Subject: Pool cleaning robots for our member baths

We buy for an association of municipal swimming pools and will tender for 5,000 tracked pool cleaning robots a year. Night staff are scarce, so the robot must steer itself and clean floors, tiled walls and the waterline. Our pools measure up to 25 x 12.5 m and are up to 3 m deep. One pass over such a floor may take 3 hours.

One attendant lifts it out, often before the water has drained, so allow 200 N on the grip. Dry, it may weigh 12.5 kg. It is stored in a bay 600 mm long, 550 mm wide and 350 mm high.

It must hold 3.5 litres of debris, up to 2 kg when wet, and keep back grit down to 0.1 mm. Emptying should take under a minute, without tools.

We already own the poolside supplies. They give 30 V DC and 150 W, trip above 5 A and carry the stop button. Their floating cable has two power cores and a data core, and ends in a keyed three-pole M16 x 1 plug. Staff will pull on that cable; allow 110 N.

The water is chlorinated and reaches 35 °C, and many pools are outdoors in full sun. We require IP68 at full depth.

Bids are scored on upkeep as well as price. Our own staff must be able to change wearing parts with ordinary hand tools, and spares must be available for ten years. We aim at 1,500 euros per robot, without supply and cable.

Please tell us what you would propose.

Regards,
Head of Purchasing

## Design

**What the pool asks**

A floor of 312 m² in 3 hours sets the pace. With lanes 220 mm apart, 0.23 m/s covers it in 312.5 / (0.22 × 0.23) = 6,200 s, or 1 h 43 min. Some 57 turns of 15 s add a quarter of an hour.

The wall is harder. The robot must be light enough under water to climb, yet heavy enough to grip the floor. I trim it with foam to about 0.55 kg under water, which is 5.4 N. With drag, the climb needs about 6 N at 0.1 m/s; at 0.23 m/s drag alone would take some 3 N.

The supply sets the third limit: everything must run on 5 A.

**Where the water goes**

| Choice | Taken | Rejected | Why |
|---|---|---|---|
| Pump outlet | rearward, tilted up 15° | straight up | lifts 6.7 N on a wall, against 4.6 N |
| Debris | canister lifted out of the top | bag in the belly | a belly bag means turning over a wet robot that pulls up to 200 N |
| Brush drive | geared from the front wheels | its own motor | saves a fourth motor and its sealed shaft, which serves the price |

I choose a flow of 16 m³/h. The grille leaves about 35 cm² open, so the water leaves at 1.28 m/s and pushes with 1,000 × 0.00444 × 1.28 = 5.7 N. On a wall, 5.5 N of that lifts and 1.5 N presses the tracks on. With a friction of 0.8 the total is 5.5 + 0.8 × 1.5 = 6.7 N. An upright jet only presses: 0.8 × 5.7 = 4.6 N, which doesn't climb.

The price is paid on the floor. There the tracks grip with 0.8 × (5.4 + 1.5) = 5.5 N, which only equals the jet's forward push. The controller must slow the pump to stop, back off or pivot.

**Canister over a tilted motor block**

The suction slot is 245 mm wide. Water rises through it into the canister's front shell, then through cloths of 150 and 60 micron. The pump sits behind the filter and sees strained water, but for about a tenth more that leaks in at the chamber's seams; how much grit that carries past the filter has to be tested. The basket floors slope up to the rear, so the sealed motor block fits under them. Shell and coarse basket together hold about 4 litres.

Foam seals each basket's flange. Clips at the sides, barbs under the handle and heels on the chassis's ribs back the last flange, because it would otherwise bow under the filter's pressure. A rubber flap shuts the inlet when the pump stops.

**One wet gear train per side**

Each gear motor drives a 16-tooth pinion inside an 88-tooth ring on the rear wheel. A 24:53:24 train carries the motion to the front wheel. Another 16-tooth pinion in the front ring turns the brush at 5.5 times wheel speed.

At 1.2 N m the pinion's teeth carry 1.2 / 0.016 = 75 N. At module 2 and 7.2 mm of engaged width, that bends them with about 18 MPa. At the drive's peak, twice that torque, it is about 36 MPa. Acetal runs in water without grease, but whether the teeth last under this load at 35 °C has to be worked out and shown by an endurance run before release.

| Axis | Needed | Available |
|---|---|---|
| Each track | about 3 N m: 1.7 for the brush, 0.3 to push, 1 for losses (allowances) | 5.5 N m rated, 11 peak |
| Impeller, 2,800 rpm | 0.25 N m | 0.3 N m rated |

The tracks are 0.8 % shorter than their path, which pulls each run with about 40 N. Each wheel's load of 80 N falls midway between its two bearings. Most of the brush vanes reach 54.5 mm from their axis. The floor would bend them 3.8 mm with the track as moulded, and 2.3 mm once it is stretched on. The tracks stand 5 mm ahead of the brush, so they meet a wall first.

**Keeping the motors dry**

All three motors and the board share one box. Each shaft leaves through two lip seals. A 3 mm cord in a groove 2.3 mm deep seals the cover and is squeezed by 23 %. The motors hang on aluminium, screwed on from the dry side into blind bosses, so no fixing screw pierces the sealed room. The pump's plate also spreads some 13 W of heat over the cover, which matters in water of 35 °C.

**Materials and processes**

At 5,000 a year moulds pay for themselves, and the price aim rules out machined or fabricated housings. Walls are mostly 2.5 to 3 mm with one degree of draft.

| Pieces | Material | Process |
|---|---|---|
| Shells, chassis, lid, duct, outlet | ASA, for sun | injection moulding |
| Side plates, motor box, cover, impeller, hinge brackets | PP with 30 % glass, for stiffness | injection moulding |
| Gears, wheels, latch, clips | acetal | injection moulding |
| Canister, baskets, brush cores | PP | injection moulding, cloths as inserts |
| Tracks, scraper; brush vanes | TPU; TPE | injection moulding |
| Inlet flap | TPE | extruded, cut and drilled |
| Floats; flat gaskets | closed-cell foam | moulded; die-cut |
| Pump plate, motor brackets | aluminium 5052, 3 mm | blanked; brackets also bent |
| Drive dogs | stainless steel | sintered |

Many bought parts keep to standard sizes, which helps with spares: 6805 and 6802 acetal bearings, 8 × 16 × 7 seals and stainless screws.

**Lifting, cable and sight**

The bar at the front is a trough of the upper body, with an open recess behind it for the fingers. I estimate 9 MPa in it at 200 N. It also houses a six-transducer sonar, whose outer two end in faces turned outward.

The cable socket stands on a ribbed tower of the chassis. On a straight upward pull of 110 N each of its four screws takes 27.5 N. From there a lead runs over the bulkhead and along the side wall to an M12 socket on the motor box. The sonar's lead takes the other side, to an M8 socket. Both unplug at the box, and the sonar's lead also at the sonar, so the top comes off with the box shut.

With all motors at their ratings the robot draws 3.45 + 2 × 0.72 + 0.06 = 4.95 A. The controller cuts the pump back while the tracks take their peak.

**Assembly and upkeep**

The motor block is built and closed on the bench, then lowered into cradles in the chassis. Brushes, side plates, gears, wheels and tracks follow from the sides. The rear panel, liner, canister and finished top close the robot.

To empty it, press the button, raise the lid, lift the canister out, open two clips and push the basket's top down off the handle's barbs. The side covers pull off by hand and the tracks stretch off. The brush vanes are slit wraps that unhook in place.

**Check against the brief**

| Target | Verdict |
|---|---|
| Floor in 3 h | met by calculation, about 2 h |
| Self-steering | to be tested |
| Walls and waterline | walls missed by calculation, as the tail lifts off, with only 0.7 N of climb in hand; waterline missed |
| Storage bay | met: 507 × 470 × about 300 mm |
| 12.5 kg dry | met, 11 kg |
| 200 N on the grip, 110 N on the cable | to be tested |
| 3.5 litres, 2 kg | volume met, about 4 litres; 2 kg on handle, pegs and clips to be tested |
| Grit down to 0.1 mm | to be tested with a clean filter, missed with a clogged one; the 60 micron cloth suits, the seam doesn't |
| Emptying in a minute | no tools needed; time to be tested |
| 30 V, 150 W, 5 A | to be tested; 4.95 A at ratings leaves 1 % in hand, and peaks rest on the controller |
| M16 x 1 plug | met |
| IP68 at 3 m, chlorine, 35 °C, sun | to be tested |
| Upkeep by own staff, spares | to be tested; layout and standard bearings and seals help, but motors and mouldings need a stock of spares |
| 1,500 euros | not costed; three motors and moulded gears serve it |

The wall margin is the weakest point. About 110 g of sand in the canister uses it up, so walls should be cleaned first. The brush touches the wall some 60 mm behind the tracks' front, and raising that much out of the water costs some 7.5 N of buoyancy: about 2.5 N each for the brush, for the track units and for the shells with the sonar. Foam for that would set the robot afloat, so before release the jet must become at least twice as strong, to lift 5.4 + 7.5 = 12.9 N instead of 6.7 N; whether 5 A allow it has to be worked out, and on the floor the pump must then run slower. A clogged filter also weakens the jet, and at about 6 kPa it may open the canister's seam by nearly 1 mm. Its 3 mm foam, squeezed to 2 mm, then hardly presses and can let grit past, so thicker foam is needed before release. Neither change is in the model yet: it still has the 5.7 N jet and the 3 mm foam. The centre of buoyancy lies only some 5 mm above the centre of mass, so the robot rights itself slowly. On a wall even these 5 mm turn the tail off the tiles, with 102 N × 0.005 m = 0.5 N m; the jet's 1.5 N, borne at the front axle 147 mm from the middle, resists with only 0.2 N m. The floats' places and the jet's line must therefore be worked out anew.

design.py (build123d, millimetres) builds the pieces and their assembly, and ends with product, the parts list, where each made piece names the folder of its shop programs. Its other words: bodies: what moves as one, the first standing still; joins: how the copies of a body hold; joints: a tree, each at 0 in the pose drawn; after: joints that move first; holds_by: the pair that keeps a setting, or hand, or load; flexible: thin and springy; stops: copies that meet at the end of a range; couples: gears, screws, belts and cables; rolls: how it runs on the floor; springs: their two ends; cables: drawn only; order: each copy with the way it comes from, and how far; show: about six seconds of the product at work; comes_out: pulls right out; along: threaded on before the wire is fixed; yearly: how many are made in a year; spec: the ratings, loads, sizes and flows of such a product; turn: leaves its place by turning; drives: what moves each axis; tools: tool points with their payload. Part 1 of 4:

FILE: design.py
"""Tracked pool cleaning robot. x runs along the brush (+x is the robot's left), the front is -y, the floor z = 0."""

import functools
import math

from build123d import *


DRAFT, PIN_DRAFT = 1, 0.55  # on every wall along a mould's pull, and on core pins and seats
SHUT_OFF = 3.5  # on edges along which a mould's halves shut on each other
WALL = 3  # chassis, body and plates
SKIN = 2.5  # lid, pods and panels
COVE, ROOT = 1.5, 0.7  # radii of inside corners: between walls, and at ribs, bosses and thin walls
SCREW, PILOT, CLEAR, POST, HEAD_ROOM = 3.9, 3.1, 4.4, 8, 8.8  # thread-forming screw, its pilot, clearance hole, boss and counterbore

# Sculpted surfaces: rows from rear to front (the stern's from the foot up), each from the middle outward. Outlines are (x, y) or (x, y, corner radius); of a symmetric one, the half at x >= 0.
DECK = tuple(((0, y, z), (60, y, z), (120, y, z - 3), (175, y, z - 10)) for y, z in (
    (225, 265), (170, 269), (90, 271), (0, 269), (-60, 262), (-110, 250), (-155, 232), (-190, 215), (-215, 199)))
HOOD = tuple(((0, y, z), (40, y, z - a / 8), (76, y, z - a), (104, y, z - b), (135, y, z - c)) for y, z, a, b, c in (
    (225, 287, 4, 9, 18), (165, 294, 4, 10, 20), (90, 297, 5, 11, 22), (20, 297, 5, 13, 25), (-40, 293, 5, 16, 31), (-90, 283, 5, 16, 33),
    (-135, 266, 5, 15, 31), (-168, 246, 5, 15, 28), (-190, 228, 3, 10, 20), (-206, 211, 2, 7, 14)))
FLANK = tuple(((0, y, z), (70, y, z), *((x, y + drop * math.sin(math.radians(slope)), z - drop * math.cos(math.radians(slope))) for x, drop in (
    (edge - 16, 1), (edge - 2, 2), (edge + 7, 2 + fall / 5), (edge / 2 + 88, 2 + fall * 0.7), (172, 2 + fall)))) for y, z, slope, edge, fall in (
    (110, 252, 0, 140, 36), (40, 252, 0, 140, 36), (-20, 253, 2, 141, 38), (-80, 246, 10, 146, 38), (-130, 233, 18, 149, 36), (-170, 218, 28, 149, 30),
    (-201, 199, 42, 141, 21), (-223, 171, 60, 129, 14), (-234, 143, 80, 121, 9), (-235, 115, 88, 127, 4), (-238, 80, 88, 138, 3)))
STERN = tuple(((0, y, z), (55, y, z), (110, y - 3, z), (165, y - 10, z)) for y, z in ((128, 42), (165, 57), (201, 85), (224, 120), (226, 158), (215, 200)))

# Upper body
BODY_PLAN = [(166, -260), (166, 204), (157, 212), (0, 219, 3000)]
BODY_FOOT, BODY_DRAFT = 97, 0.7  # its lowest edge, beside the brush
BODY_TOP, BODY_EAVE = 254, 226  # the rear block: its top, and where its facets start
BODY_RIDGE = [(0, 201), (128, 191), (142, 184), (160, 60), (128, -22)]
BODY_EAVES = [(0, 223), (168, 218), (176, 208), (169, 72), (140, -30)]
WELL = (-126.4, 126.4, -153.7, 172, 17.4)
LINER_TOP, LID_STOP_Z = 212.5, 246.55  # the well's walls hold the liner down; its rear wall stops the hinge brackets
WELL_HEM = [(-170, LINER_TOP), (60, LINER_TOP), (120, LID_STOP_Z), (190, LID_STOP_Z), (190, 270), (-170, 270)]
BAR_FOOT, BAR_FLOOR, BAR_TOP, BAR_BACK = 141, 145, 164, -207  # the carrying bar is a trough of the body, which the fascia covers; 200 N on it make 9 MPa
TROUGH, TROUGH_LIP = [(118.5, -260), (118.5, -216, 2), (92, BAR_BACK - WALL)], [(-260, BAR_FOOT), (-260, 146.5), (-226.6, 146.5), (-226.2, BAR_FOOT)]
GRIP_PLAN = [(90, -275), (90, -214, 30), (115.5, -150)]
CATCH_Y, CATCH_Z, HOOK_X = -174.6, 200, 37  # the ledge that the latch's hooks catch under
GRIP_SECTION = [(-156, 240), (-159, CATCH_Z + WALL, 3), (CATCH_Y, CATCH_Z + WALL), (-175.9, 182, 4), (-180.5, 174, 4), (-181.4, 130),
                (BAR_BACK + 0.6, 130), (BAR_BACK, BAR_TOP), (-280, BAR_TOP), (-280, 240)]  # the recess behind the bar is open below, for the fingers
ARCH = [(140, 60), (137, 112, 30), (119, BAR_FOOT)]  # the opening over the brush
SIDE_HEM = [(-212, 60), (-208, 135, 60), (-165, 186, 40), (-125, 186), (-110, 208), (150, 208), (150, 60)]
REAR_HEM = [(180, 60), (180, 208), (164, 208), (154, 182), (120, 172)]
DRAIN_HOLE = (-62, -178.5)
AIR_HOLE, BODY_VENTS = 5, [(50, 184), (138, 150), (156, 23)]  # let the air out from under the body's top and the pods
REAR_FACET = [(209.6, 260), (210.6, 234.6), (226, 227), (226, 260)]  # leaves a crescent over the rear eave
ARCH_LIP, ARCH_LIP_PROUD = [(170, -128), (159, -150, 40), (158, -260), (170, -260)], 1.2  # follows the front wheels
BODY_SCREWS, BODY_SEAT = [(154, -80, 225), (154, 35, 233), (154, 152, 242)], 210  # x, y and the hole's floor; from below, through the chassis's ears
LEDGE_TOP, POD_SCREWS = 211, [(173, -70, 225.5), (173, 15, 229.5)]  # x, y and the hole's floor
FASCIA_SCREWS = [(133, -180, 199), (109, -200, 184)]  # x, y and the boss's end
LID_RESTS, LID_REST_Z = [(135, -128)], 233
HINGE_X, HINGE_Y, HINGE_Z = 105, 193, 229
FITTING_SCREWS, FITTING_SEAT, FITTING_TOP, FITTING_WING = [(-15, 192), (15, 192)], 218, 221, 4.5  # x from the fitting's middle
FITTING_NOTCH = [(12.2, 170), (9.4, FITTING_TOP + 0.4)]  # its sides lean 3 degrees, for the mould's shut-off
SONAR_SOCKET, SONAR_MOUTH = (80, 155), -199  # x and z of the sonar's socket, which looks into the recess; its mouth

# Fascia
FASCIA_GAP = 0.5
FASCIA_FRONT = [(119, BAR_FOOT), (127, 172, 120), (142, 200, 120), (156, 235)]
FASCIA_PLAN = [(175, -270), (175, -152), (104, -179), (60, -179)]
FASCIA_MOUTH, FASCIA_FLARE = [(79, -215, 16), (103, -150)], 12
FASCIA_HEM = [(-270, 100), (-270, 280), (-140, 280), (-140, 215), (BAR_BACK + 1, BAR_TOP), (-224, BAR_TOP), (-224, 100)]
PORTS = [(20, 156.5), (60, 156.5), (108.5, 154)]  # x and z of the sonar's transducers; the outer one sits in a pod that looks aside
EYE_POD = [(90, -215), (91, -231), (100, -240, 6), (118.8, -232.6, 2), (118.8, -215)]
BLANK_PANEL, SEAM = [(-95, -229, 4), (-121, -222, 4), (-139, -189, 3), (-113, -192, 3)], (1.2, 0.7)  # outlined on the right corner; the seam's width and depth
BEZEL = [(96, -228.5, 1.5), (120, -222, 1.5), (135, -191, 1.5), (110, -195, 1.5)]  # the silver fitting on the left corner
BEZEL_RIM, BEZEL_PROUD = 5, 1.6
BEZEL_SEAT, POCKET_FLARE = [(95.6, -228.9, 1.5), *BEZEL[1:]], 20  # wider at the lowest corner, for the stub of the bezel's gate; its lower side and the seam's lean out

# Lid
LID_GAP, LID_BEVEL = 0.8, 5
LID_PLAN = [(0, -200, 380), (104, -177), (150, -159.5, 8), (146, -90, 2500), (143, -10), (160, 61), (141, 189, 8), (0, 211, 780)]
LID_HEM = [(5, 236), (20, 242), (35, 246), (54, 254), (54, 200), (5, 200)]  # where its skirt runs out on the body's facet
LID_WINDOW = (-104, 104, -102, 58, 10)
SKIN_PLAN = [(0, -210, 340), (103, -181, 8), (122, -84, 150), (115, 68, 1500), (112, 191, 3), (0, 210, 620)]
HUMP_FOOT = [(150, -230), (150, -125), (107, -56, 30), (107, 62), (111, 68), (105, 217), (0, 226, 1000)], 255
HUMP_TOP = [(140, -220), (140, -120), (64, -34, 30), (61, 62), (61, 68), (56, 151), (0, 158, 400)], 305
TRAY, TRAY_PIVOT, TRAY_TILT = [(9, -36), (66, -36, 14), (63, 46, 10), (9, 50)], (-55, 290), 2.2  # the two sunk panels
SPINE, SPINE_PIVOT, SPINE_TILT = [(4, -114), (8, -20), (8, 54)], (-135, 266), 1
SPINE_HOLES = [(0, 48), (0, 60)]
SCOOP, SCOOP_PIVOT, SCOOP_TILT = [(0, -143), (29, -143), (37, -131), (35, -160, 60), (28, -186)], (-180, 236), 1.2  # the hollow round the button
GRILLE_SLOTS, GRILLE_PITCH, GRILLE_Y = 14, 8, 74
VENT_SLOTS, VENT_PITCH, VENT_X, VENT_Y = 9, 7.5, (78, 88), 112
EXHAUST, EXHAUST_FINS, FIN_PITCH = [(70, 215), (56, 182, 8)], 15, 7.5
FIN = [(176, 262), (199, 262), (198, 268.5), (184, 279), (177, 279)]
BUTTON_PLANE, BUTTON = Plane((0, -159.5, 249.3), (1, 0, 0), (0, -0.53, 0.85)), [(25, -15, 5), (32, 15, 4)]
BUTTON_GAP, BUTTON_FLARE, BUTTON_SHEAR = 1.3, 0.17, 0.66  # round the button; the slopes of the opening's sides and of its front
SKIN_SCREWS = [(70, -132, 245), (48, 112, 273)]  # x, y and the boss's end
BRACKET_SCREWS, BRACKET_SEAT = [(x, y) for x in (-7, 7) for y in (104, 138)], 252  # x from the bracket's middle
FLOAT_SCREWS, FLOAT_SEAT, FLOAT_TOP = [(66, 130)], 240, 260
LID_RIBS = [(16, 85, 160, FLOAT_TOP), (80, 85, 160, FLOAT_TOP), *((HINGE_X + x, 85, 161, BRACKET_SEAT) for x, _ in BRACKET_SCREWS[::2]),
            (129, -40, 165, BODY_TOP + 1), (135, -30, 160, BODY_TOP + 1), (141, 22, 120, BODY_TOP + 1)]  # x, from, to, lower edge
LATCH_Y, LATCH_Z, LATCH_EAR, TRUNNION = -178, 225, (42.4, 45.4), 5
HOOK_WIDTH, HOOK_TAPER = 9.6, 3  # at the root; its sides lean, for the mould's shut-off
LID_VENTS = [(8, 92), (32, 92), (87, 92)]  # into the hump, which has slots
AIR_SLOT, HOLD_DOWN_X, GUSSET_X = 2, 30, (50, 51.8)  # lets the air out toward the grille; ribs over the canister's handle
LID_GUSSET = [(-186, 210), (-164, 216), (-152, 228), (-106.5, 246), (-106, 256), (-185.5, 226)]
SHORT_GUSSET, SHORT_GUSSET_X = [(-148, 226), (-106.5, 244), (-106, 256), (-147.6, 241)], (82, 98)
SPRING_AT, SPRING_SEAT, SPRING_LENGTH, SPRING_PIN = (0, -154), 234, 12, 4

# Pods
POD_PLAN = [(138, -134), (167, -129, 3), (182.5, -110, 4), (182.5, 34, 5), (169, 48, 3), (138, 42)]
POD_EAVE = [221, 221, 221, 228, 231, 231]
POD_TOP, POD_RISE = [(140, -125), (162, -122, 2), (170, -104, 3), (165, 10, 4), (161, 38, 2), (140, 34)], (237, 0.08)  # height at y = 0, slope
POD_HEM = [(150, 210), (165.6, 210), (165, 219.4), (162.7, 222.4), (162.4, 226.6), (150, 242)]  # the rear wall's edge leans off the body, for the mould's shut-off
POD_RELIEF = [(176.5, 210), (179, 214), (190, 214), (190, 210)]  # the outer wall ends above the treads of the stretched track

# Rear panel
PANEL_OUTLINE = [(148, 30), (140, 120, 300), (119, 189, 36)]
PANEL_POCKETS = [[(5, 68, 2), (69, 68, 2), (70, 130, 2), (5, 131, 2)], [(78, 68, 2), (136, 68, 2), (127, 126, 30), (80, 129, 2)]]
POCKET_DEPTH, POCKET_CHORD = 4.5, (130, 0.72)  # their flanks slope through a plane: its y at z = 0, and its slope
PANEL_DRAINS, PANEL_NOTCHES, PANEL_FINS = [(-105, 164), (0, 170), (105, 164)], [(10.8, 18.7), (21.8, 35.7)], (-73.5, 0, 73.5)
PANEL_SCREWS, PANEL_SEAT, PANEL_HEM = [(-105, 122), (0, 122), (105, 122)], 55, 153
PANEL_TOP_SCREWS, PANEL_LEDGE = [(70, 202)], 187  # down through its top flange
OUTLET_Z, OUTLET_D = 181, 86

# Chassis: its side view, from the front rim round the belly to the rear rim
TUB_HALF, TUB_DRAFT, BELLY, SHELF = 144, 0.7, 30, 107.5
TUB_SECTION = [(-214, 222), (-212, SHELF, 5), (-139.5, SHELF, 42), (-137.5, BELLY, 8), (55, BELLY, 40), (108, PANEL_SEAT - 0.15, 10), (148, PANEL_SEAT + 0.27, 10), (191, 112, 60), (197.4, 222)]

# Track units. Their pieces are drawn with y up and z outward, from the side plate's inner face midway between the axles.
AXLE_Y, AXLE_Z, PLATE_X = 147, 105, 166.5
TRACK_IN, TRACK_WIDTH, TRACK_R, TRACK_BAND = 13.5, 48, 98.5, 4  # inner edge, width, inside radius, thickness
STRETCH = 1.5  # the wheels are so much larger than the track is moulded: 0.8 %, which pulls each run with 40 N
TREADS, LUGS = 62, 46  # 24 lugs to a wheel's turn
TREAD = [(-2.2, -0.5), (2.2, -0.5), (1.3, 2.5), (-1.3, 2.5)]
LUG, LUG_IN, LUG_OUT = [(-3, 0.5), (-2, -4.2), (2, -4.2), (3, 0.5)], 22.3, 55  # the track's inner teeth
TRACK_RIB, TRACK_RIB_Z, RIB_GAP = 5, (14.3, 18.3), 6.4  # the wheels' flanges run between this notched rib and the lugs, and hold the track both ways
COVER_FACE = [(0, 64.5), (52, 64.5, SKIN / 2), (56, 68.7, 2), (80, 67, 90), (97.6, 62.4, 2), (97.7, 57), (0, 57)]
COVER_ROOM = [(0, 30), (95.5, 30), (95.2, 57), (95, 60.4, SKIN / 2), (80, 64.5, 90), (57, 66, SKIN / 2), (53, 62), (0, 62)]
COVER_PINS, COVER_SEAT, COVER_PIN = [(-30, 70), (30, 70), (0, -83)], 38, 5  # these place the cover and back its middle; the upper two carry a float
COVER_SLOTS = [(0.8, 0), (0.8, 0), (0, 0.8)]  # each pin's socket is a slot, so much longer each way in x or y: the upper two set the height, the lower one the place along the track
COVER_RIB, COVER_TAB, COVER_BARB = (15, 84), (22, 1.6, 44.8), 0.75  # at each axle four ribs bear on the hub cap, and two tabs snap over it: width, thickness, tip
PLATE_PROFILE = [(0, 0), (97.8, 0, 8), (98.95, 10.4), (99, 12.5), (96, 12.5), (94.8, WALL, 5), (0, WALL)]
PLATE_RIB, PLATE_RIB_TOP = 2.2, 17  # thickness at the root, and top, of the ribs that hold the stub axles square against the track's pull
PLATE_BEAMS, PLATE_BRACES = (-83, 72), (72, 144)  # y of the two ribs along the plate; angles of the two that cross each stub axle
PLATE_RIB_ROOM = [(0, 2.5), (95.5, 2.5), (96.5, 11), (86, PLATE_RIB_TOP + 1), (0, PLATE_RIB_TOP + 1)]  # their ends slope down to the rim, clear of the track's rib
SKID, SKID_TOP = (-100, 100, -93.2, -90.5), 18.3  # backs the rib of the track's lower run between the wheels
# The floats, of foam at 0.1 kg a litre, trim the robot to 0.55 kg under water, which jet and tracks lift up a wall; the controller slows the pump to back off, pivot or descend.
SIDE_FLOAT, SIDE_FLOAT_Z = [(36, -66, 5), (70, 60), (70, 90, 5)], (21.2, 61.7)
PLATE_SCREWS, PLATE_POST = [(120, 60), (122, -36)], 8.6
GUARD, GUARD_Z, GUARD_SCREWS = [(54, -76, 8), (104, -38, 16), (104, 4, 16), (54, 48, 8)], 13.5, [(45, -68), (45, 40)]  # the plate over the gears

# Wet gear train: pinion 16 in ring 88 on both wheels, the two pinions tied by 24 : 53 : 24, and a brush pinion 16 in the front ring
MODULE, BACKLASH, FACE = 2, 0.36, 8
RING_TEETH, PINION_TEETH, STEP_TEETH, CENTRE_TEETH = 88, 16, 24, 53
PINION_REACH = MODULE * (RING_TEETH - PINION_TEETH) / 2
GEAR_Y = MODULE * (STEP_TEETH + CENTRE_TEETH) / 2
GEAR_DROP = math.sqrt(PINION_REACH**2 - (AXLE_Y - GEAR_Y) ** 2)
GEAR_Z, RING_Z, PINION_TOP = 4.5, 19, 26.2
CENTRE_PIN, IDLER_PIN, PINION_SHANK, DRIVE_SHANK, RUNNING = 20, 20, 15.6, 20.6, 0.3
PLATE_PILOT, PILOT_END = 26, -25  # the drive pinion's bearing enters the chassis's wall and centres the side plate
WHEEL_WEB, WHEEL_END, WHEEL_RIBS, WHEEL_SPOKES = RING_Z + FACE, 55.5, 48, 6
BEARING, BEARING_Z = (25, 37, 7), (29, 39)  # 6805: bore, outside, width
HUB_CAP, CAP_BRIM, CAP_TOP = 28, 50, 4.3
STUB_END = BEARING_Z[1] + BEARING[2] + 0.2  # with end float, so that the hub cap doesn't preload the bearings
LAND, TIGHT = 7.6, 0.03  # the undrafted lands of a stub axle; a pressed seat's interference, on the radius

# Brushes
BRUSH_ANGLE, BRUSH_R = 41, 54.5  # ahead of the plumb line under the front axle; the floor bends each vane by 3.8 as it passes
SLIT_VANE_R = 51  # the two vanes at a wrap's slit are shorter, so that the floor doesn't lever its hooks out
BRUSH_AT = (-AXLE_Y - PINION_REACH * math.sin(math.radians(BRUSH_ANGLE)), -PINION_REACH * math.cos(math.radians(BRUSH_ANGLE)))
BRUSH_Y, BRUSH_Z = BRUSH_AT[0], AXLE_Z + BRUSH_AT[1]
BRUSH_IN, HUB_FLANGE, RING_LENGTH = 6, 2, 42
BRUSH_OUT = BRUSH_IN + 2 * HUB_FLANGE + 3 * RING_LENGTH
VANES, VANE_ROOT, VANE_GAP, VANE_STEP, VANE_CYCLE = 24, 27, 8, 3.6, 6  # three soft wraps to a half; they unhook and peel off in place
CORE_FLATS, CORE_WALL, HEX, HEX_DEPTH = 45, 2, 13, 8
DOVETAIL = [(22.8, 2.7), (18, 5.4)]  # half of the core's groove, into which both edges of a wrap hook
BRUSH_BEARING = (15, 24, 5)  # 6802
CHEEK, CHEEK_X = [(-158, BODY_FOOT - 0.6), (-231, BODY_FOOT - 0.6), (-223, 26, 26), (-160, 22, 18)], BRUSH_OUT + 1
CHEEK_SCREWS = [(-213, 79), (-170, 34)]
SUPPORT_SCREWS = [(0, -203), (0, -190)]

# Motor block: drawn with z along the pump's axis, from the middle of the drive shafts' line
PUMP_TILT, PUMP_Y = 15, 54
BLOCK = Plane((0, GEAR_Y, AXLE_Z - GEAR_DROP), (-1, 0, 0), (0, math.cos(math.radians(PUMP_TILT)), math.sin(math.radians(PUMP_TILT))))
BOX_MOUTH = [(104, -23, 3), (104, 46, 12), (42, 90, 20)]
BOX_FLOOR = [(-40, -25), (30, -25), (110, 9.5), (110, 70), (-40, 70)]  # side view of the room
BOX_TOP, FLANGE, FLANGE_WIDTH, LID_PLATE = 60, 4.4, 13.5, 4
BOX_SCREWS = [(34, -32), (108, -30), (112.6, 43), (78, 75.5), (28, 99)]
BOX_MOUNTS, MOUNT_X, CRADLE = [(-15, 28), (35, -15)], 141.4, 4  # bosses that reach out to the chassis's walls and lie in cradles there
CORD, GROOVE = 3, (1.6, 5.4, 2.3)  # the gasket, and its groove: from, to, depth
SHAFT, SEAL, SEAL_SEAT, SEAL_TOWER = 8, (8, 16, 7), 6.4, 21.2  # shaft seals; their shoulder and their housing's mouth, from the motor's face
MOTOR_X, SHAFT_FLAT_X, SHAFT_END_X, MOTOR_REST_X = 99.5, 122, 135, 40
DOG, DOG_PLAY = 13, 0.4  # the hexagon on each drive shaft, and its play in the pinion, which takes up what the two axes differ by
SHEET = 3  # the motors hang on aluminium that is screwed on from the dry side, so no screw pierces the box
BRACKET_HALF, EAR, EAR_Z, EAR_SCREWS = 19, (71, 23, 38), -5, [(88, 30.5), (77, 30.5)]  # the ear's tip, and its sides
PUMP_PLATE = [(84, -19, 3), (84, 23, 3), (60, 23, 3), (60, 64, 3), (36, 84, 3)]  # spreads the pump motor's 13 W over the cover, which the pump's flow cools
PUMP_FACE, PUMP_PLATE_SCREWS = BOX_TOP - SHEET, [(70, 2), (42, 38), (32, 72)]
DRIVE_MOTOR, DRIVE_PCD = (42, 42, 38), 35  # diameter, gearhead, motor
PUMP_MOTOR, PUMP_PCD = (57, 55), 38
IMPELLER_Z, IMPELLER_D, IMPELLER_HUB, BLADES, BLADE_SPAN = 94, 76, (15, 18), 3, 96
BLADE_PITCH = 30  # at 2800 rpm and 17 m3 an hour the blades take 0.19 N m and give 6 kPa; friction and seals add 0.06 N m
DUCT_Z, DUCT_SEAT, DUCT_SCREWS = 88, 116, [(45, 80), (-45, 80), (0, 2)]
INTAKE_BARS, INTAKE_FOOT = 24, 75  # a finger guard round the pump's intake
OUTLET_END, OUTLET_VANES, OUTLET_SCREWS = 158, 16, [(52, PUMP_Y)]
GRILLE_DEPTH, GRILLE_CATCH, GRILLE_SEAT = 21, 4.2, 40.6  # it snaps out, so that the impeller comes out through the outlet
TONGUE, TONGUE_SLIT = 9.4, 1  # width of the grille's tongues at their roots, and of the slits beside them, which open toward its face
INLETS, GAUGE_AT = {"supply": (72, 50), "sonar": (-72, 50)}, (-85, 34)  # sealed sockets and the depth sensor, in the cover
BOARD, BOARD_Z, LAMINATE, BOARD_SCREWS = (-96, 96, -20, 23, 2), 51, 1.6, [(91, -15), (91, 18), (30, 18)]

# Chassis: its rim, suction slot, ribs and scraper
TUB_RIM = [(-230, 134), (-184, 134), (-160, 168), (-154, BODY_SEAT), (168, BODY_SEAT, COVE), (186, PANEL_LEDGE, COVE), (230, PANEL_LEDGE), (230, 240), (-230, 240)]
SLOT, THROAT, THROAT_TOP = (-122.5, 122.5, -122, -93.5), (-94, 94, -117, -97), 48.8  # the suction slot is 245 wide
COLLAR, COLLAR_TOP, SHOULDER, INLET_FOAM = 1.6, 53.2, 5.2, 3  # the collar enters the canister's inlet; round it a foam gasket is squeezed by a third
COLLAR_SECTION = [(COLLAR, THROAT_TOP), (1.4, 51.2), (0.6, COLLAR_TOP)]  # thickness at each height; its tip leads in the inlet's rear edge, which the seam's foam bows forward
BULKHEAD, NOTCH_X, NOTCH = (-153.2, -151), 124, 6.4  # the suction chamber's front wall, and its notches for the cables
DRAIN_SLOTS, DRAIN_Y, DRAIN_FLAP = [(17, 52), (56, 91)], (-54, -42), (12, 96, -72, -33, 3)  # the pump sucks the flaps shut; out of the water they fall open
SHELF_DRAINS, FINGER_NOTCH = [(120, -190)], [(44, 116, 8), (52, 140)]
SOCKET_AT, SOCKET_Z, SOCKET_THREAD, SOCKET_PITCH = (-66, -194), 134, 16, 22  # the floating cable's socket stands on a ribbed tower, which takes that cable's pull
TUB_PAD = TUB_HALF + 1.4  # the flat under the motor block's screws
GUIDE_Y, GUIDE_TOP, LEAD_X = (-92.7, -76.8), 172, 133  # ribs that guide the canister and carry the leads
SCRAPER_Y, SCRAPER_SCREWS = -88, [(-90, -74), (0, -74), (90, -74)]
SCRAPER_TABS, SCRAPER_FOOT = [(10, 55), (61, 100), (105, 121)], 8

# Well liner: the suction chamber's roof, with a coaming on which the lid shuts
COAMING, COAMING_WALL, LINER_PLAN = (-123, 123, -150.3, 78, 14), 2.9, (-146.7, 146.7, -154, 195.4)
HINGE_POCKET, POCKET_FLOOR, OUTLET_GAP = (HINGE_X - 7, HINGE_X + 7, 141, 188, 1), 182, 0.6

# Canister. Outlines are (half width, bottom, top, corner radius) at each y.
CAN_SEAM, CAN_FLANGE, CAN_RIM = -88, (119, 48, 232, 8), 2.5
SEAM_GASKET, SEAM_FOAM, SEAM_GAP = (112.7, 49.6, 229.4, 5), 3, 2  # foam, stretched round a rib on each basket's flange, and the gap that it is squeezed to
COARSE_Y, FINE_Y, CAN_BACK = CAN_SEAM + SEAM_GAP, CAN_SEAM + 2 * SEAM_GAP + CAN_RIM, CAN_SEAM + 2 * (SEAM_GAP + CAN_RIM)
SHELL = {CAN_SEAM: (112, 51, 228, 10), -131: (111, 52, 219, 10), -141: (108, 100, 213, 12), -144: (100, 110, 203, 12)}
SHELL_RIBS, INLET_GAP, INLET_SEAT = [55, 99], 0.4, THROAT_TOP + 2
CAN_PEGS, CAN_PEG = [(115.2, 70), (115.2, 218)], 3  # locate both baskets
FINE = {FINE_Y: (110, 54, 226), 74: (94, 204, 222)}
COARSE = {COARSE_Y: (104, 63, 220), 56: (89, 199, 216)}
BASKET_WALL, BASKET_BAR = 2, 9
MESH = 0.3
CAP_Y, CAP_SEAT, CAP_D = -113, 228, 26
HANDLE, HANDLE_SCREWS = [(58, 232.6), (54, 270, 16)], [(50, 239)]
FLAP_SCREWS, FLAP_Y = [(-80, 63), (0, 63), (80, 63)], -123
FLAP, FLAP_HALF = [(FLAP_Y, 54.5), (-88.8, 53.9), (-88.8, 55.1), (FLAP_Y + 2, 56.5), (FLAP_Y + 2, 68), (FLAP_Y, 68)], 101  # it lifts with the flow and shuts the inlet when the pump stops
CLIP_Z, CLIP_LENGTH, CLIP_Y, CLIP_BARB = 192, 30, -120, 1.6
CLIP_SCREWS = [(114.6, CLIP_Z - 8), (114.6, CLIP_Z + 8)]
BACKING_Y = CAN_BACK + 0.2  # here the stands' heels and the handle's barbs back the fine basket's flange, and keep the seam shut against the filter's pressure
STANDS, STAND_PITCH, STAND_RIB, HEEL_TOP = 4, 53, 2.4, 55.5  # the chassis's ribs on which the canister stands
STAND = [(-98, BELLY), (-98, CAN_FLANGE[1]), (BACKING_Y, CAN_FLANGE[1]), (BACKING_Y + 0.1, 52), (BACKING_Y + 2.1, HEEL_TOP), (-72, HEEL_TOP), (-61, BELLY)]
HANDLE_BARB, BARB_WIDTH = [(0, 1.2), (0.6, 1.1), (3.6, -0.8)], 8  # under each foot: distance behind its catch face, and overlap; a thumb on the fine basket's top frees the flange

# Hinges, rear rollers and float
NECK, NECK_HEEL, BRACKET_WIDTH, BRACKET_WEB = (36, 49), 243, 10, 3.4  # an I-section: 50 N on the open lid's edge make 43 MPa in it
BRACKET_FOOT, BRACKET_PLATE = (97, 162, 13), 4.4  # from, to, half its width; its thickness
PIN, PIN_BORE = (4, 18), 4.5  # what turns on a spring pin clears its free size, 4.4 at most
LID_OPEN, LATCH_SWING = 90, 9
ROLLER_AT, ROLLER_D, ROLLER_WIDTH = (225, 203), 22, 7.4
SPRING_WIRE = (0.6, 7.4)  # wire, outside of the coils
FLOAT = (-84, 84, 98, 150, 8)  # rights the robot under water

# Bought parts
SHORT, LONG, SMALL = 13, 16, (2.9, 9.5)  # thread-forming screws
M3, M4 = (3, 10, 6.72, 1.86), (4, 10, 8, 3.1)  # thread, length, head: countersunk and pan
LARGE_WASHER = (4.3, 12, 1)  # bore, outside, thickness
RACE, BRUSH_RACE = 28.8, 17.9  # outside of the bearings' inner rings
SPIGOT, JOURNAL, TAPPED = (13.9, 6), 14, 9  # of the motors: pilot, shaft inside the case, depth of the tapped holes
THREADS, INLET_LENGTH, PLUG_GRIP, NUT = {"supply": 12, "sonar": 8}, 16, 7, 4  # round connectors M12 and M8
GAUGE_THREAD, GAUGE_HEIGHT, BARB, NIPPLE_AT, NIPPLE_TOP = (10, 12), 10, (4, 9), (85, 174), 112  # a tube leads the depth sensor's port out of the suction chamber
SONAR, TRANSDUCER = [(-226, BAR_FLOOR), (-223.2, BAR_TOP - 0.1), (-210, BAR_TOP - 0.1), (-210, BAR_FLOOR)], 14

# Board connectors, in the motor block's x and y, and the cables' diameters
PLUGS = {"supply": (79, 15), "pump": (62, 15), "pump Hall": (44.5, 16), "gauge": (-46, 16), "sonar": (-72, 16), "right motor": (10, 0), "left motor": (-10, 0)}
SUPPLY_CABLE, PUMP_LEAD, MOTOR_LEAD, SONAR_CABLE, THIN_LEAD, GAUGE_TUBE, LEAD_Z = 6, 4, 4, 4, 3, 5, 163.2
SIDES = {"left": 1, "right": -1}
RATIO = RING_TEETH / PINION_TEETH

SUB, KEEP = Mode.SUBTRACT, Mode.INTERSECT
SIDEWAYS = Plane.YZ  # outlines in y and z, drawn out along x
ENDWAYS = Plane((0, 0, 0), (1, 0, 0), (0, -1, 0))  # outlines in x and z, drawn out toward the front


def lean(height, draft=DRAFT):
    return abs(height) * math.tan(math.radians(draft))


def polar(radius, angle, centre=(0, 0)):
    return centre[0] + radius * math.cos(math.radians(angle)), centre[1] + radius * math.sin(math.radians(angle))


def both(half):
    """A whole outline from its half at x >= 0."""
    return [*half, *((-p[0], *p[1:]) for p in reversed(half) if p[0])]


def pairs(*spots):
    """Each spot and its twin on the other side."""
    return [(side * p[0], *p[1:]) for p in spots for side in (1, -1)]


def row(count, pitch, middle=0):
    return [middle + (k - (count - 1) / 2) * pitch for k in range(count)]


def box(x0, x1, y0, y1, r=0):
    return [(x0, y0, r), (x1, y0, r), (x1, y1, r), (x0, y1, r)]


def slot(at, play, width):
    """The outline of a round-ended slot about a spot; play: how far it is drawn out each way, in x and in y."""
    return box(*row(2, width + 2 * play[0], at[0]), *row(2, width + 2 * play[1], at[1]), width / 2 - 0.1)


def notch(x, y, width, top):
    """The outline of a round-bottomed notch about (x, y), drafted, that opens at top."""
    r = width / 2
    return [(x - r, y - r, r - 0.1), (x + r, y - r, r - 0.1), (x + r + lean(top - y + r), top), (x - r - lean(top - y + r), top)]


def inset(points, by):
    """An outline (x, y) or (x, y, corner radius), moved inward."""
    turn = math.copysign(1, sum(a[0] * b[1] - a[1] * b[0] for a, b in zip(points, points[1:] + points[:1])))
    moved = []
    for a, p, b in zip(points[-1:] + points[:-1], points, points[1:] + points[:1]):
        u, v = Vector(p[0] - a[0], p[1] - a[1]).normalized(), Vector(b[0] - p[0], b[1] - p[1]).normalized()
        step, r = (u + v) * (turn * by / (1 + u.dot(v))), p[2] if len(p) > 2 else 0
        moved.append((p[0] - step.Y, p[1] + step.X, r and max(r - by * turn * math.copysign(1, u.cross(v).Z), 0.4)))
    return moved


def loop(points, z):
    """A closed wire round an outline, with its corners rounded; z is one height, or one for each corner."""
    spots = [Vector(p[0], p[1], h) for p, h in zip(points, z if isinstance(z, list) else [z] * len(points))]
    bends = []
    for a, p, b, given in zip(spots[-1:] + spots[:-1], spots, spots[1:] + spots[:1], points):
        if len(given) < 3 or not given[2]:
            bends.append((p, p, p))
            continue
        u, v = (a - p).normalized(), (b - p).normalized()
        reach, half = given[2] / math.tan(math.radians(Vector(u.X, u.Y).get_angle(Vector(v.X, v.Y))) / 2), math.radians(u.get_angle(v)) / 2
        bends.append((p + u * reach, p + (u + v).normalized() * (reach * (1 - math.sin(half)) / math.cos(half)), p + v * reach))
    edges = []
    for bend, following in zip(bends, bends[1:] + bends[:1]):
        if bend[0] is not bend[2]:
            edges.append(Edge.make_three_point_arc(*bend))
        if (following[0] - bend[2]).length > 1e-5:
            edges.append(Edge.make_line(bend[2], following[0]))
    return Wire(edges)


def stack(*levels, on=Plane.XY):
    """A solid ruled through outlines, each given as (outline, height)."""
    return Solid.make_loft([loop(*level) for level in levels], ruled=True).moved(on.location)


def prism(points, z0, z1, draft=DRAFT, on=Plane.XY):
    """An outline at z0, drawn out to z1 and narrowing by the draft (widening, if that is negative)."""
    if draft:
        return stack((points, z0), (inset(points, lean(z1 - z0, draft)), z1), on=on)
    with BuildPart() as straight:
        extrude(Face(loop(points, z0)), z1 - z0, dir=(0, 0, 1))
    return straight.solid().moved(on.location)


def waisted(points, z0, mid, z1, draft=DRAFT, on=Plane.XY):
    """A prism that is drafted both ways from a parting at mid."""
    return stack((inset(points, lean(mid - z0, draft)), z0), (points, mid), (inset(points, lean(z1 - mid, draft)), z1), on=on)


def turned(profile, at=(0, 0), on=Plane.XY):
    """A profile (radius, height), revolved."""
    with BuildPart() as round_part:
        revolve(Face(loop(profile, 0).moved(Plane.XZ.location)), Axis.Z)
    return round_part.solid().moved(on.location * Location(at[:2]))


def peg(d, z0, z1, at=(0, 0), draft=DRAFT, on=Plane.XY):
    """A round boss or core pin: d across at z0, narrowing toward z1."""
    return turned([(0, z0), (d / 2, z0), (d / 2 - lean(z1 - z0, draft), z1), (0, z1)], at, on)


def post(at, face, root, d=POST, on=Plane.XY):
    """A screw boss whose end lies at face."""
    return peg(d, face, root, at, -DRAFT, on)


def pilot(at, face, floor, d=PILOT, on=Plane.XY):
    """The cored hole for a thread-forming screw, with its lead-in."""
    way, r = math.copysign(1, floor - face), d / 2 + 0.05
    return turned([(0, face), (r + 0.5, face), (r, face + way * 0.5), (r - lean(floor - face, PIN_DRAFT), floor), (0, floor)], at, on)


def hole(at, z0, z1, d=CLEAR, on=Plane.XY):
    return peg(d, z0, z1, at, 0, on)


def corners(shape, inside=True):
    """The edges along which a shape's faces meet at a sharp angle: its inside corners, or its outside ones."""
    owners, found = {}, ShapeList()
    for face in shape.faces():
        for edge in face.edges():
            owners.setdefault(edge, []).append((face, edge))
    for (a, edge), (b, _) in (pair for pair in owners.values() if len(pair) == 2):
        turn = a.normal_at(edge @ 0.5).cross(b.normal_at(edge @ 0.5)).dot(edge % 0.5)
        if (-turn if inside else turn) > 0.7:
            found.append(edge)
    return found


def rounded(cutter, radius, where):
    """A cutter with those edges rounded whose middles pass the test where, so that it leaves no sharp inside corners there."""
    return cutter.fillet(radius, [edge for edge in corners(cutter, False) if where(edge.center())])


def blend(points, t):
    """The point at t (0 to 1) of the cubic B-spline that the points steer."""
    spans = len(points) - 3
    knots, k = [0, 0, 0, *range(spans + 1), spans, spans, spans], min(max(int(t * spans), 0), spans - 1)
    near = list(points[k:k + 4])
    for step in (1, 2, 3):
        for j in range(3, step - 1, -1):
            share = (t * spans - knots[k + j]) / (knots[k + j + 4 - step] - knots[k + j])
            near[j] = tuple(a + (b - a) * share for a, b in zip(near[j - 1], near[j]))
    return near[3]


@functools.cache
def under(net, depth=0, way=(0, 0, -120)):
    """All that lies under a sculpted surface, or depth below it. net: its rows from rear to front, each the half from the middle outward."""
    rows = [both(list(reversed(row))) for row in net]

    def spot(s, t):
        return Vector(blend([blend(row, t) for row in rows], s))

    def sunk(s, t):
        return spot(s, t) - (spot(s, t + 1e-3) - spot(s, t - 1e-3)).cross(spot(s + 1e-3, t) - spot(s - 1e-3, t)).normalized() * depth

    along, across = 2 * (len(rows) - 3), 2 * (len(rows[0]) - 3)
    sections = [Edge.make_spline([sunk(i / along, j / across) for j in range(across + 1)], parameters=list(range(across + 1))) for i in range(along + 1)]
    return Solid.extrude(Shell.make_loft([Wire([edge]) for edge in sections]).face(), way)


def height(net, x, y):
    return max(point.Z for point, _ in under(net).find_intersection_points(Axis((x, y, 0), (0, 0, 1))))


def sideways(section, half=200):
    return prism(section, -half, half, 0, SIDEWAYS)


def endways(outline, rear, front, draft=0):
    return prism(outline, -rear, -front, draft, ENDWAYS)


def tilted(shape, pivot, angle):
    return shape.rotate(Axis((0, *pivot), (1, 0, 0)), angle)


def twins(shape):
    return [shape, shape.mirror(Plane.YZ)]


def flank(depth):
    return under(FLANK, depth, (0, 100, -200))


@functools.cache
def body_form(depth=0):
    """The upper body's outside, or the room that lies depth inside it."""
    eaves, ridge = inset(both(BODY_EAVES), depth), inset(both(BODY_RIDGE), depth * 0.7)
    with BuildPart() as form:
        add(flank(depth))
        add(stack((inset(eaves, -3), 60), (eaves, BODY_EAVE - depth * 0.4), (ridge, BODY_TOP - depth)))
        add(sideways(inset(REAR_FACET, -depth)), mode=SUB)
        if not depth:
            add(twins(flank(-ARCH_LIP_PROUD) & prism(ARCH_LIP, 84, 230, 0.6)))
        add(prism(inset(both(BODY_PLAN), depth - lean(BODY_FOOT - 84, BODY_DRAFT)), 84, 280, BODY_DRAFT), mode=KEEP)
    return form.part


def grip_recess(grow=0):
    return sideways(inset(GRIP_SECTION, -grow)) & prism(inset(both(GRIP_PLAN), -grow), BAR_FOOT - 11, 250, -2)


def trough(grow=0, floor=BAR_FLOOR):
    return prism(inset(both(TROUGH), -grow), floor, 200, -DRAFT)


def trough_room():
    return rounded(trough(), COVE, lambda at: at.Z < BAR_FLOOR + 1 and at.Y > TROUGH[0][1] + 1)


def well(grow=0):
    return prism(inset(box(*WELL), -grow), 195, 275, -DRAFT)


def panel_outline(grow=0, front=100):
    return endways(inset(both(PANEL_OUTLINE), -grow), 235, front, -DRAFT)


@functools.cache
def make_upper_body():
    with BuildPart() as room:
        add(body_form(WALL))
        add(well(WALL) & sideways(WELL_HEM), mode=SUB)
        edges = corners(room.part, False).filter_by(lambda edge: edge.center().Z > LINER_TOP + WALL)
        fillet(edges.group_by(Axis.Z)[-1] + edges.filter_by(lambda edge: edge.center().Y < WELL[3] / 2 and abs(edge.center().X) < WELL[1] + 2 * WALL), COVE)
        add([grip_recess(WALL), trough(WALL, BAR_FOOT - 5)], mode=SUB)
        fillet([edge for edge in corners(room.part, False) if BAR_FOOT < edge.center().Z < CATCH_Z + WALL and edge.center().Y < WELL[2]], WALL / 3)
        add([post(at, BODY_SEAT, 260) for at in pairs(*BODY_SCREWS)], mode=SUB)
        add([post(at, FITTING_SEAT, 260) for at in on_hinges(FITTING_SCREWS)], mode=SUB)
    with BuildPart() as body:
        add(body_form())
        add(rounded(grip_recess(), COVE, lambda at: abs(at.X) > GRIP_PLAN[0][0] - 10 and BAR_FOOT < at.Z < LID_REST_Z and at.Y > BAR_BACK + WALL), mode=SUB)
        add([peg(10, LID_REST_Z, LID_REST_Z - 12, at, -DRAFT) for at in pairs(*LID_RESTS)])
        add(room.part, mode=SUB)
        add([well(), trough_room() - sideways(TROUGH_LIP)], mode=SUB)
        add(endways(notch(*SONAR_SOCKET, THREADS["sonar"] + 1, BAR_TOP + 1), BAR_BACK + 2, BAR_BACK - 5), mode=SUB)
        add(twins(prism(box(HOOK_X - 5, HOOK_X + 5, CATCH_Y - 2.2, CATCH_Y + 6), CATCH_Z, 170, -DRAFT)), mode=SUB)  # windows under the ledge
        add(sideways(box(-300, 300, 0, BODY_FOOT)), mode=SUB)
        add(endways(both(ARCH), -170, -280), mode=SUB)
        add(twins(prism(SIDE_HEM, 160, 180, 0, SIDEWAYS)), mode=SUB)
        add(endways(both(REAR_HEM), 240, 150), mode=SUB)
        add(panel_outline(1, 200), mode=SUB)
        add(hole((0, OUTLET_Z), -240, -190, OUTLET_D + 5, ENDWAYS), mode=SUB)
        add(twins(endways([(HINGE_X + x, z) for x, z in both(FITTING_NOTCH)], 240, 207.5)), mode=SUB)
        add(twins(prism([(162.5, -106), (178, -100), (178, 38), (162.5, 44)], SIDE_HEM[4][1], LEDGE_TOP)))  # ledges for the pods
        for x, y, z in pairs(*FASCIA_SCREWS):  # sunk seats for the fascia's bosses
            add(peg(14, z + 30, z - WALL, (x, y)) & body_form(WALL / 2))
            add([peg(9, z, z + 40, (x, y), -DRAFT), hole((x, y), z - 5, z + 1)], mode=SUB)
        add([pilot(at, BODY_SEAT, at[2]) for at in pairs(*BODY_SCREWS)], mode=SUB)
        add([pilot(at, FITTING_SEAT, BODY_TOP - 4.5) for at in on_hinges(FITTING_SCREWS)], mode=SUB)
        add([hole(at, 200, LEDGE_TOP + 1) for at in pairs(*POD_SCREWS)], mode=SUB)
        add([peg(5, LID_REST_Z - 12, LID_REST_Z - WALL, at) for at in pairs(*LID_RESTS)], mode=SUB)
        add([peg(7, 170, 186, DRAIN_HOLE, -DRAFT), *(peg(AIR_HOLE, 216, BODY_TOP + 1, at, -DRAFT) for at in pairs(*BODY_VENTS))], mode=SUB)
    return body.part


def fascia_mouth(grow=0):
    return prism(inset(both(FASCIA_MOUTH), -grow), 160, 250, -FASCIA_FLARE)


def eye_pod(depth=0):
    x, z = PORTS[-1]
    arch = [(x - 11.4, z - 30), (x + 11.4, z - 30), (x + 9.5, z + 9, 8.6), (x - 9.5, z + 9, 8.6)]
    return prism(inset(EYE_POD, depth), BAR_FOOT - depth, 175, 0.6) & endways(inset(arch, depth), -242, -214, -13)


def fascia_pocket(outline, depth):
    """A pocket in the fascia's steep face, down to flank(depth). Its lower side leans out, so that it leaves no feather edge."""
    foot = [max(point.Z for point, _ in flank(depth).find_intersection_points(Axis((*p[:2], 0), (0, 0, 1)))) for p in outline[:2]]
    sides = [(Vector(p[:2]) - Vector(q[:2])).normalized() for p, q in zip(outline[:2], outline[:1:-1])]

    def level(rise, z):
        slid = [(*tuple(Vector(p[:2]) + way * math.tan(math.radians(POCKET_FLARE)) * rise)[:2], p[2]) for p, way in zip(outline, sides)]
        return inset(slid + outline[2:], -lean(z - 150, 0.5))

    flare = [(level(rise, sum(foot) / 2 + rise), [z + rise for z in foot + foot[::-1]]) for rise in (-1, 2)]
    return stack((level(-1, 150), 150), *flare, (level(2, 230), 230)) - flank(depth)

@functools.cache
def fascia_shell():
    face = -FASCIA_GAP - WALL
    with BuildPart() as room:
        add(flank(-FASCIA_GAP))
        add(fascia_mouth(SKIN) & sideways(FASCIA_HEM), mode=SUB)
        add([post((x, y), z, 240) for x, y, z in pairs(*FASCIA_SCREWS)], mode=SUB)
    with BuildPart() as fascia:
        add(flank(face))
        add(prism(both(FASCIA_PLAN), 120, 250), mode=KEEP)
        add(endways(both(FASCIA_FRONT), -140, -280), mode=KEEP)
        add(twins(eye_pod()))
        add([room.part, *twins(eye_pod(SKIN) & sideways(box(-250, -220, 130, BAR_TOP - 0.5)))], mode=SUB)
        add(fascia_mouth(), mode=SUB)
        add(fascia_mouth(1) & prism(box(-100, 100, -230, BAR_BACK), BAR_TOP, BAR_TOP + WALL))  # covers the trough
        add(fascia_pocket(BLANK_PANEL, face + SEAM[1]) - prism(inset(BLANK_PANEL, SEAM[0] - 1.2), 150, 230, 0.5), mode=SUB)
        add(fascia_pocket(inset(BEZEL_SEAT, 0.4), face + 1), mode=SUB)
        add([pilot((x, y), z, z + 11.8) for x, y, z in pairs(*FASCIA_SCREWS)], mode=SUB)
    return fascia.part


def fascia_ports():
    return [peg(TRANSDUCER + 0.2, 223.5, 245, at, -PIN_DRAFT, ENDWAYS) for at in pairs(*PORTS)]


@functools.cache
def make_fascia():
    with BuildPart() as fascia:
        add(fascia_shell())
        add(fascia_ports(), mode=SUB)
    return fascia.part


@functools.cache
def make_bezel():
    face = -FASCIA_GAP - WALL
    with BuildPart() as bezel:
        add(flank(face - BEZEL_PROUD))
        add(prism(inset(BEZEL, 0.4), 150, 230, 0.5), mode=KEEP)
        add(flank(face + 0.9), mode=SUB)
        add(prism(inset(BEZEL, BEZEL_RIM + 1), 150, 230, -DRAFT) - flank(face - 0.1), mode=SUB)
    return bezel.part


def on_hinges(spots):
    return [(side * HINGE_X + x, y) for side in (1, -1) for x, y in spots]


def lid_outline(depth=0):
    """The lid frame's bevelled edge."""
    plan = inset(both(LID_PLAN), depth)
    edge = [height(DECK, *p[:2]) - LID_BEVEL - depth / 2 for p in both(LID_PLAN)]
    return stack((inset(plan, -1.5), 180), (plan, edge), (inset(plan, 7), [z + 10 for z in edge]), (inset(plan, 9), 300))


@functools.cache
def make_lid_frame():
    with BuildPart() as room:
        add(under(DECK, SKIN))
        add(lid_outline(SKIN), mode=KEEP)
    with BuildPart() as frame:
        add(under(DECK))
        add(lid_outline(), mode=KEEP)
        add([peg(13, z, z - 12, (x, y), -DRAFT) for x, y, z in pairs(*SKIN_SCREWS)])  # towers under the skin's bosses
        add(peg(11, SPRING_SEAT, SPRING_SEAT - 9, SPRING_AT, -DRAFT))
        add(twins(prism(box(*LATCH_EAR, LATCH_Y - 5, LATCH_Y + 6), LATCH_Z + 2, 214, -DRAFT)))
        add([prism(box(x - 0.85, x + 0.85, 170, 200), 261, 281) & sideways([(y - (x / 25) ** 2, z) for y, z in FIN]) for x in row(EXHAUST_FINS, FIN_PITCH)])
        add(room.part, mode=SUB)
        add([body_form(-LID_GAP), *(peg(12, LID_REST_Z + LID_GAP, 220, at, -DRAFT) for at in pairs(*LID_RESTS))], mode=SUB)
        add(twins(prism(LID_HEM, 140, 170, 0, SIDEWAYS)), mode=SUB)
        hanging = [post(at, BRACKET_SEAT, 275) for at in on_hinges(BRACKET_SCREWS)] + [post(at, FLOAT_SEAT, 275) for at in pairs(*FLOAT_SCREWS)]
        hanging += [prism(box(x - 0.7, x + 0.7, y0, y1), z, 275, -DRAFT) for x, y0, y1, z in pairs(*LID_RIBS)]
        hanging += [post(at, LID_REST_Z, 250, 4) for at in pairs(*LID_RESTS)]
        hanging += twins(prism(LID_GUSSET, *GUSSET_X, 0, SIDEWAYS)) + [rib for x in SHORT_GUSSET_X for rib in twins(prism(SHORT_GUSSET, x - 0.9, x + 0.9, 0, SIDEWAYS))]
        add([shape & under(DECK, 1) for shape in hanging])
        add(peg(5.6, SPRING_SEAT, SPRING_SEAT + SPRING_PIN, SPRING_AT))
        add([prism(box(*LID_WINDOW), 220, 290, -DRAFT), peg(6.5, SPRING_SEAT - 12, SPRING_SEAT - SKIN, SPRING_AT)], mode=SUB)
        add([peg(AIR_HOLE, 258, 275, at, -DRAFT) for at in pairs(*LID_VENTS)], mode=SUB)
        add(twins(prism(box(HOOK_X - 5.4, HOOK_X + 5.2, LATCH_Y - 5.5, LATCH_Y + 2.62), 205, LATCH_Z + 4, 0)), mode=SUB)  # slots for the hooks
        add(twins(prism([(LATCH_Y - 2.6, LATCH_Z - 2.65, 2.55), (LATCH_Y + 2.6, LATCH_Z - 2.65, 2.55), (LATCH_Y + 2.75, 230), (LATCH_Y - 2.75, 230)], 42, 47, 0, SIDEWAYS)), mode=SUB)
        for x, y, z in pairs(*SKIN_SCREWS):
            add([peg(HEAD_ROOM, z - WALL, z - 16, (x, y), -DRAFT), hole((x, y), z - 5, z + 1)], mode=SUB)
        add([pilot(at, BRACKET_SEAT, BRACKET_SEAT + 12) for at in on_hinges(BRACKET_SCREWS)] + [pilot(at, FLOAT_SEAT, 265) for at in pairs(*FLOAT_SCREWS)], mode=SUB)
    return frame.part


@functools.cache
def hood_form(depth=0):
    """The lid skin's hump and bonnet with the sunk panels and the spine, or the room that lies depth inside them."""
    top, slant = under(HOOD, depth), depth * 1.4
    tray = prism(inset(TRAY, 3 - depth), 280, 305, -18) - tilted(top, TRAY_PIVOT, -TRAY_TILT)
    with BuildPart() as form:
        add(top)
        add(stack((inset(both(HUMP_FOOT[0]), slant - 3), 180), (inset(both(HUMP_FOOT[0]), slant), HUMP_FOOT[1]), (inset(both(HUMP_TOP[0]), slant), HUMP_TOP[1])), mode=KEEP)
        add(twins(tray.solid()), mode=SUB)
        add(prism(inset(both(SPINE), depth - 1), 255, 305, 2) & tilted(top, SPINE_PIVOT, SPINE_TILT))
    return form.part


def button_window(level):
    """The opening round the button, at a level over its face. It widens inward, and its front wall stands upright."""
    flare, shear = BUTTON_FLARE * level, BUTTON_SHEAR * level
    return both([(x - flare, y + shear * (y < 0), r) for x, y, r in inset(both(BUTTON), -BUTTON_GAP)[:2]])


@functools.cache
def make_lid_skin():
    with BuildPart() as room:
        add(hood_form(SKIN))
        add(prism(inset(both(SKIN_PLAN), SKIN - 1), 190, 310), mode=KEEP)
        fillet([edge for edge in corners(room.part, False) if edge.center().Y < HUMP_FOOT[0][1][1] and edge.center().Z > LATCH_Z - 10], SKIN / 2)  # behind the nose
        add([post((x, y), z, 305) for x, y, z in pairs(*SKIN_SCREWS)], mode=SUB)
        add(twins(prism(box(LATCH_EAR[0] + 0.5, LATCH_EAR[1] - 0.5, LATCH_Y - 3, LATCH_Y + 4), LATCH_Z + 2.7, 245, -DRAFT)), mode=SUB)  # keepers over the latch's trunnions
        wall = prism(inset(box(*LID_WINDOW), -2.4), 240, 305, -PIN_DRAFT) - prism(inset(box(*LID_WINDOW), -1.4), 240, 305, PIN_DRAFT)  # shuts the frame's window off from the vents
        add(wall - prism(box(-AIR_SLOT / 2 - 0.6, AIR_SLOT / 2 + 0.6, 50, 70), 240, 305, PIN_DRAFT), mode=SUB)
        add(twins(prism(box(HOLD_DOWN_X - 0.8, HOLD_DOWN_X + 0.8, CAN_SEAM - 4, CAN_SEAM + 17), HANDLE[1][1] + 0.2, 300, -DRAFT)), mode=SUB)
    with BuildPart() as skin:
        add(hood_form())
        add(under(DECK, -SKIN - 0.2))
        add(prism(inset(both(SKIN_PLAN), -1), 190, 310), mode=KEEP)
        add(under(DECK, -0.2), mode=SUB)
        add(room.part, mode=SUB)
        add([prism(box(x - 3, x + 3, GRILLE_Y, GRILLE_Y + 15 - (x / 17) ** 2), 285, 302, -DRAFT) for x in row(GRILLE_SLOTS, GRILLE_PITCH)], mode=SUB)
        add([slot for y in row(VENT_SLOTS, VENT_PITCH, VENT_Y) for slot in twins(prism(box(*VENT_X, y - 2.3, y + 2.3), 272.5, 298, -DRAFT))], mode=SUB)
        add([prism(inset(both(EXHAUST), 0.5), 260, 300, -SHUT_OFF), *(peg(2.4, 290, 305, at, -DRAFT) for at in SPINE_HOLES)], mode=SUB)
        add(prism(both(SCOOP), 225, 275, -DRAFT) - tilted(under(HOOD), SCOOP_PIVOT, -SCOOP_TILT), mode=SUB)
        add(stack(*((button_window(level), level) for level in (-6, 4)), on=BUTTON_PLANE), mode=SUB)
        add([pilot((x, y), z, height(HOOD, x, y) - 4) for x, y, z in pairs(*SKIN_SCREWS)], mode=SUB)
    return skin.part


def pod_form(depth=0):
    plan, top = inset(POD_PLAN, depth), inset(POD_TOP, depth / 2)
    return stack((inset(plan, -0.3), LEDGE_TOP - depth), (plan, [z - depth * 0.7 for z in POD_EAVE]), (top, [POD_RISE[0] + POD_RISE[1] * p[1] - depth for p in top]))


@functools.cache
def make_left_pod():
    with BuildPart() as pod:
        add(pod_form())
        add(pod_form(SKIN).cut(*[post(at, LEDGE_TOP, 240, 7) for at in POD_SCREWS]), mode=SUB)
        add([body_form(-0.4), endways(POD_HEM, 50, 41), endways(POD_RELIEF, 50, -135)], mode=SUB)
        add([pilot(at, LEDGE_TOP, at[2]) for at in POD_SCREWS], mode=SUB)
    return pod.part


def make_right_pod():
    return make_left_pod().mirror(Plane.YZ)


def stern(depth):
    return under(STERN, depth, (0, -90, 40))


def panel_pocket(outline, depth):
    levels = [(inset(outline, by - 0.9 * depth), [ahead - POCKET_CHORD[0] - POCKET_CHORD[1] * p[1] for p in outline]) for by, ahead in ((-2.5, -14), (7, 16))]
    return (stack(*levels, on=ENDWAYS) - stern(depth + POCKET_DEPTH)).solid()


def panel_form(depth=0):
    with BuildPart() as form:
        add(stern(depth))
        add([pocket for outline in PANEL_POCKETS for pocket in twins(panel_pocket(outline, depth))], mode=SUB)
        add(panel_outline(-depth), mode=KEEP)
    return form.part


@functools.cache
def rear_panel_shell():
    with BuildPart() as panel:
        add(panel_form())
        add([stern(-1.5) & endways(box(x - 0.9, x + 0.9, 40, 62), PANEL_HEM - 2, 165, 0.6) for x in PANEL_FINS])
        add(rounded(panel_form(SKIN), SKIN / 2, lambda at: at.Y > PANEL_HEM), mode=SUB)
        add([cut for x0, x1 in PANEL_NOTCHES for cut in twins(endways(box(x0, x1, 40, 66), 164, PANEL_HEM - 2, -SHUT_OFF))], mode=SUB)
        add(sideways(box(0, PANEL_HEM, 0, 220)), mode=SUB)
        add(sideways(inset(TUB_SECTION, -0.8)), mode=SUB)
        add(endways(notch(0, OUTLET_Z - 1, OUTLET_D + 5, 200), 228, 190, -SHUT_OFF), mode=SUB)  # its flanks open upward and inward, for the mould's shut-off
        for x, y in PANEL_SCREWS:  # tabs under the chassis
            add(stack(*((box(x - half, x + half, PANEL_SEAT - WALL - rise, PANEL_SEAT + rise), -at) for at, half, rise in ((y - 7, 6, -0.07), (PANEL_HEM, 9, 0.33), (PANEL_HEM + 1, 8.9, 0.25))), on=ENDWAYS))
    return panel.part


def panel_holes():
    """Those in the tabs with the drains, and those in the top flange."""
    below = [hole(at, PANEL_SEAT - 4, PANEL_SEAT + 1) for at in PANEL_SCREWS] + [hole(at, PANEL_SEAT - 4, 70, AIR_HOLE) for at in PANEL_DRAINS]
    return below, [hole(at, PANEL_LEDGE - 1, PANEL_LEDGE + 4) for at in pairs(*PANEL_TOP_SCREWS)]


def make_rear_panel():
    with BuildPart() as panel:
        add(rear_panel_shell())
        add([bore for bores in panel_holes() for bore in bores], mode=SUB)
    return panel.part


def oval(profile):
    """A profile (radius, height) carried round both axles."""
    face = Face(loop(profile, 0)).moved(Plane.YZ.location)
    end = Solid.revolve(face, 180, Axis.Z).moved(Location((-AXLE_Y, 0, 0)))
    run = Solid.extrude(face, (2 * AXLE_Y, 0, 0)).moved(Location((-AXLE_Y, 0, 0)))
    return [end, run, end.rotate(Axis.Z, 180), run.rotate(Axis.Z, 180)]


def round_the_track(count, radius):
    """Places evenly spaced along the band's middle: x along the track, y outward."""
    run, end, places = 2 * AXLE_Y, math.pi * (TRACK_R + TRACK_BAND / 2), []
    for k in range(count // 2):
        way = k * 2 * (run + end) / count
        places.append(Location((AXLE_Y - min(way, run), 0, 0), 180 * max(way - run, 0) / end) * Location((0, radius)))
    return [Location((0, 0, 0), turn) * place for turn in (0, 180) for place in places]


def spun(shape, count, start=0):
    return [shape.rotate(Axis.Z, start + 360 * k / count) for k in range(count)]


def regular(flats, sides):
    return [polar(flats / 2 / math.cos(math.pi / sides), 360 * (k + 0.5) / sides) for k in range(sides)]


def teeth(count, z, thin=BACKLASH / 2, above=1, below=1.25):
    """An involute outline with a tooth on +x; above and below the pitch circle in modules."""
    pitch = MODULE * count / 2
    base, tip, root = pitch * math.cos(math.radians(20)), pitch + above * MODULE, pitch - below * MODULE

    def at(r, side, k):
        roll = [math.tan(a) - a for a in (math.radians(20), math.acos(min(base / r, 1)))]
        return (*polar(r, math.degrees(2 * math.pi * k / count + side * ((math.pi * MODULE / 2 - thin) / (2 * pitch) + roll[0] - roll[1]))), z)

    start, edges = max(base, root), []
    for k in range(count):
        for side in (-1, 1):
            edges.append(Edge.make_three_point_arc(*(at(r, side, k) for r in (start, (start + tip) / 2, tip))))
            edges += [Edge.make_line(at(root, side, k), at(start, side, k))] if start > root else []
        edges += [Edge.make_line(at(tip, -1, k), at(tip, 1, k)), Edge.make_line(at(root, 1, k), at(root, -1, k + 1))]
    return Wire(edges)


def gear(count, z0, z1, **form):
    return Solid.extrude(Face(teeth(count, z0, **form)), (0, 0, z1 - z0))


def pinion_teeth():
    """The long pinion that stands on a stepped gear's web, drafted."""
    slim = lean(PINION_TOP - GEAR_Z, 0.6)
    return Solid.make_loft([teeth(PINION_TEETH, GEAR_Z + 1, BACKLASH / 2 - 1.3 * slim, 1 + slim / 3, 1.25 - slim / 3), teeth(PINION_TEETH, PINION_TOP, BACKLASH / 2 + slim * 0.7, 1 - slim / 6, 1.25 + slim / 6)], ruled=True)
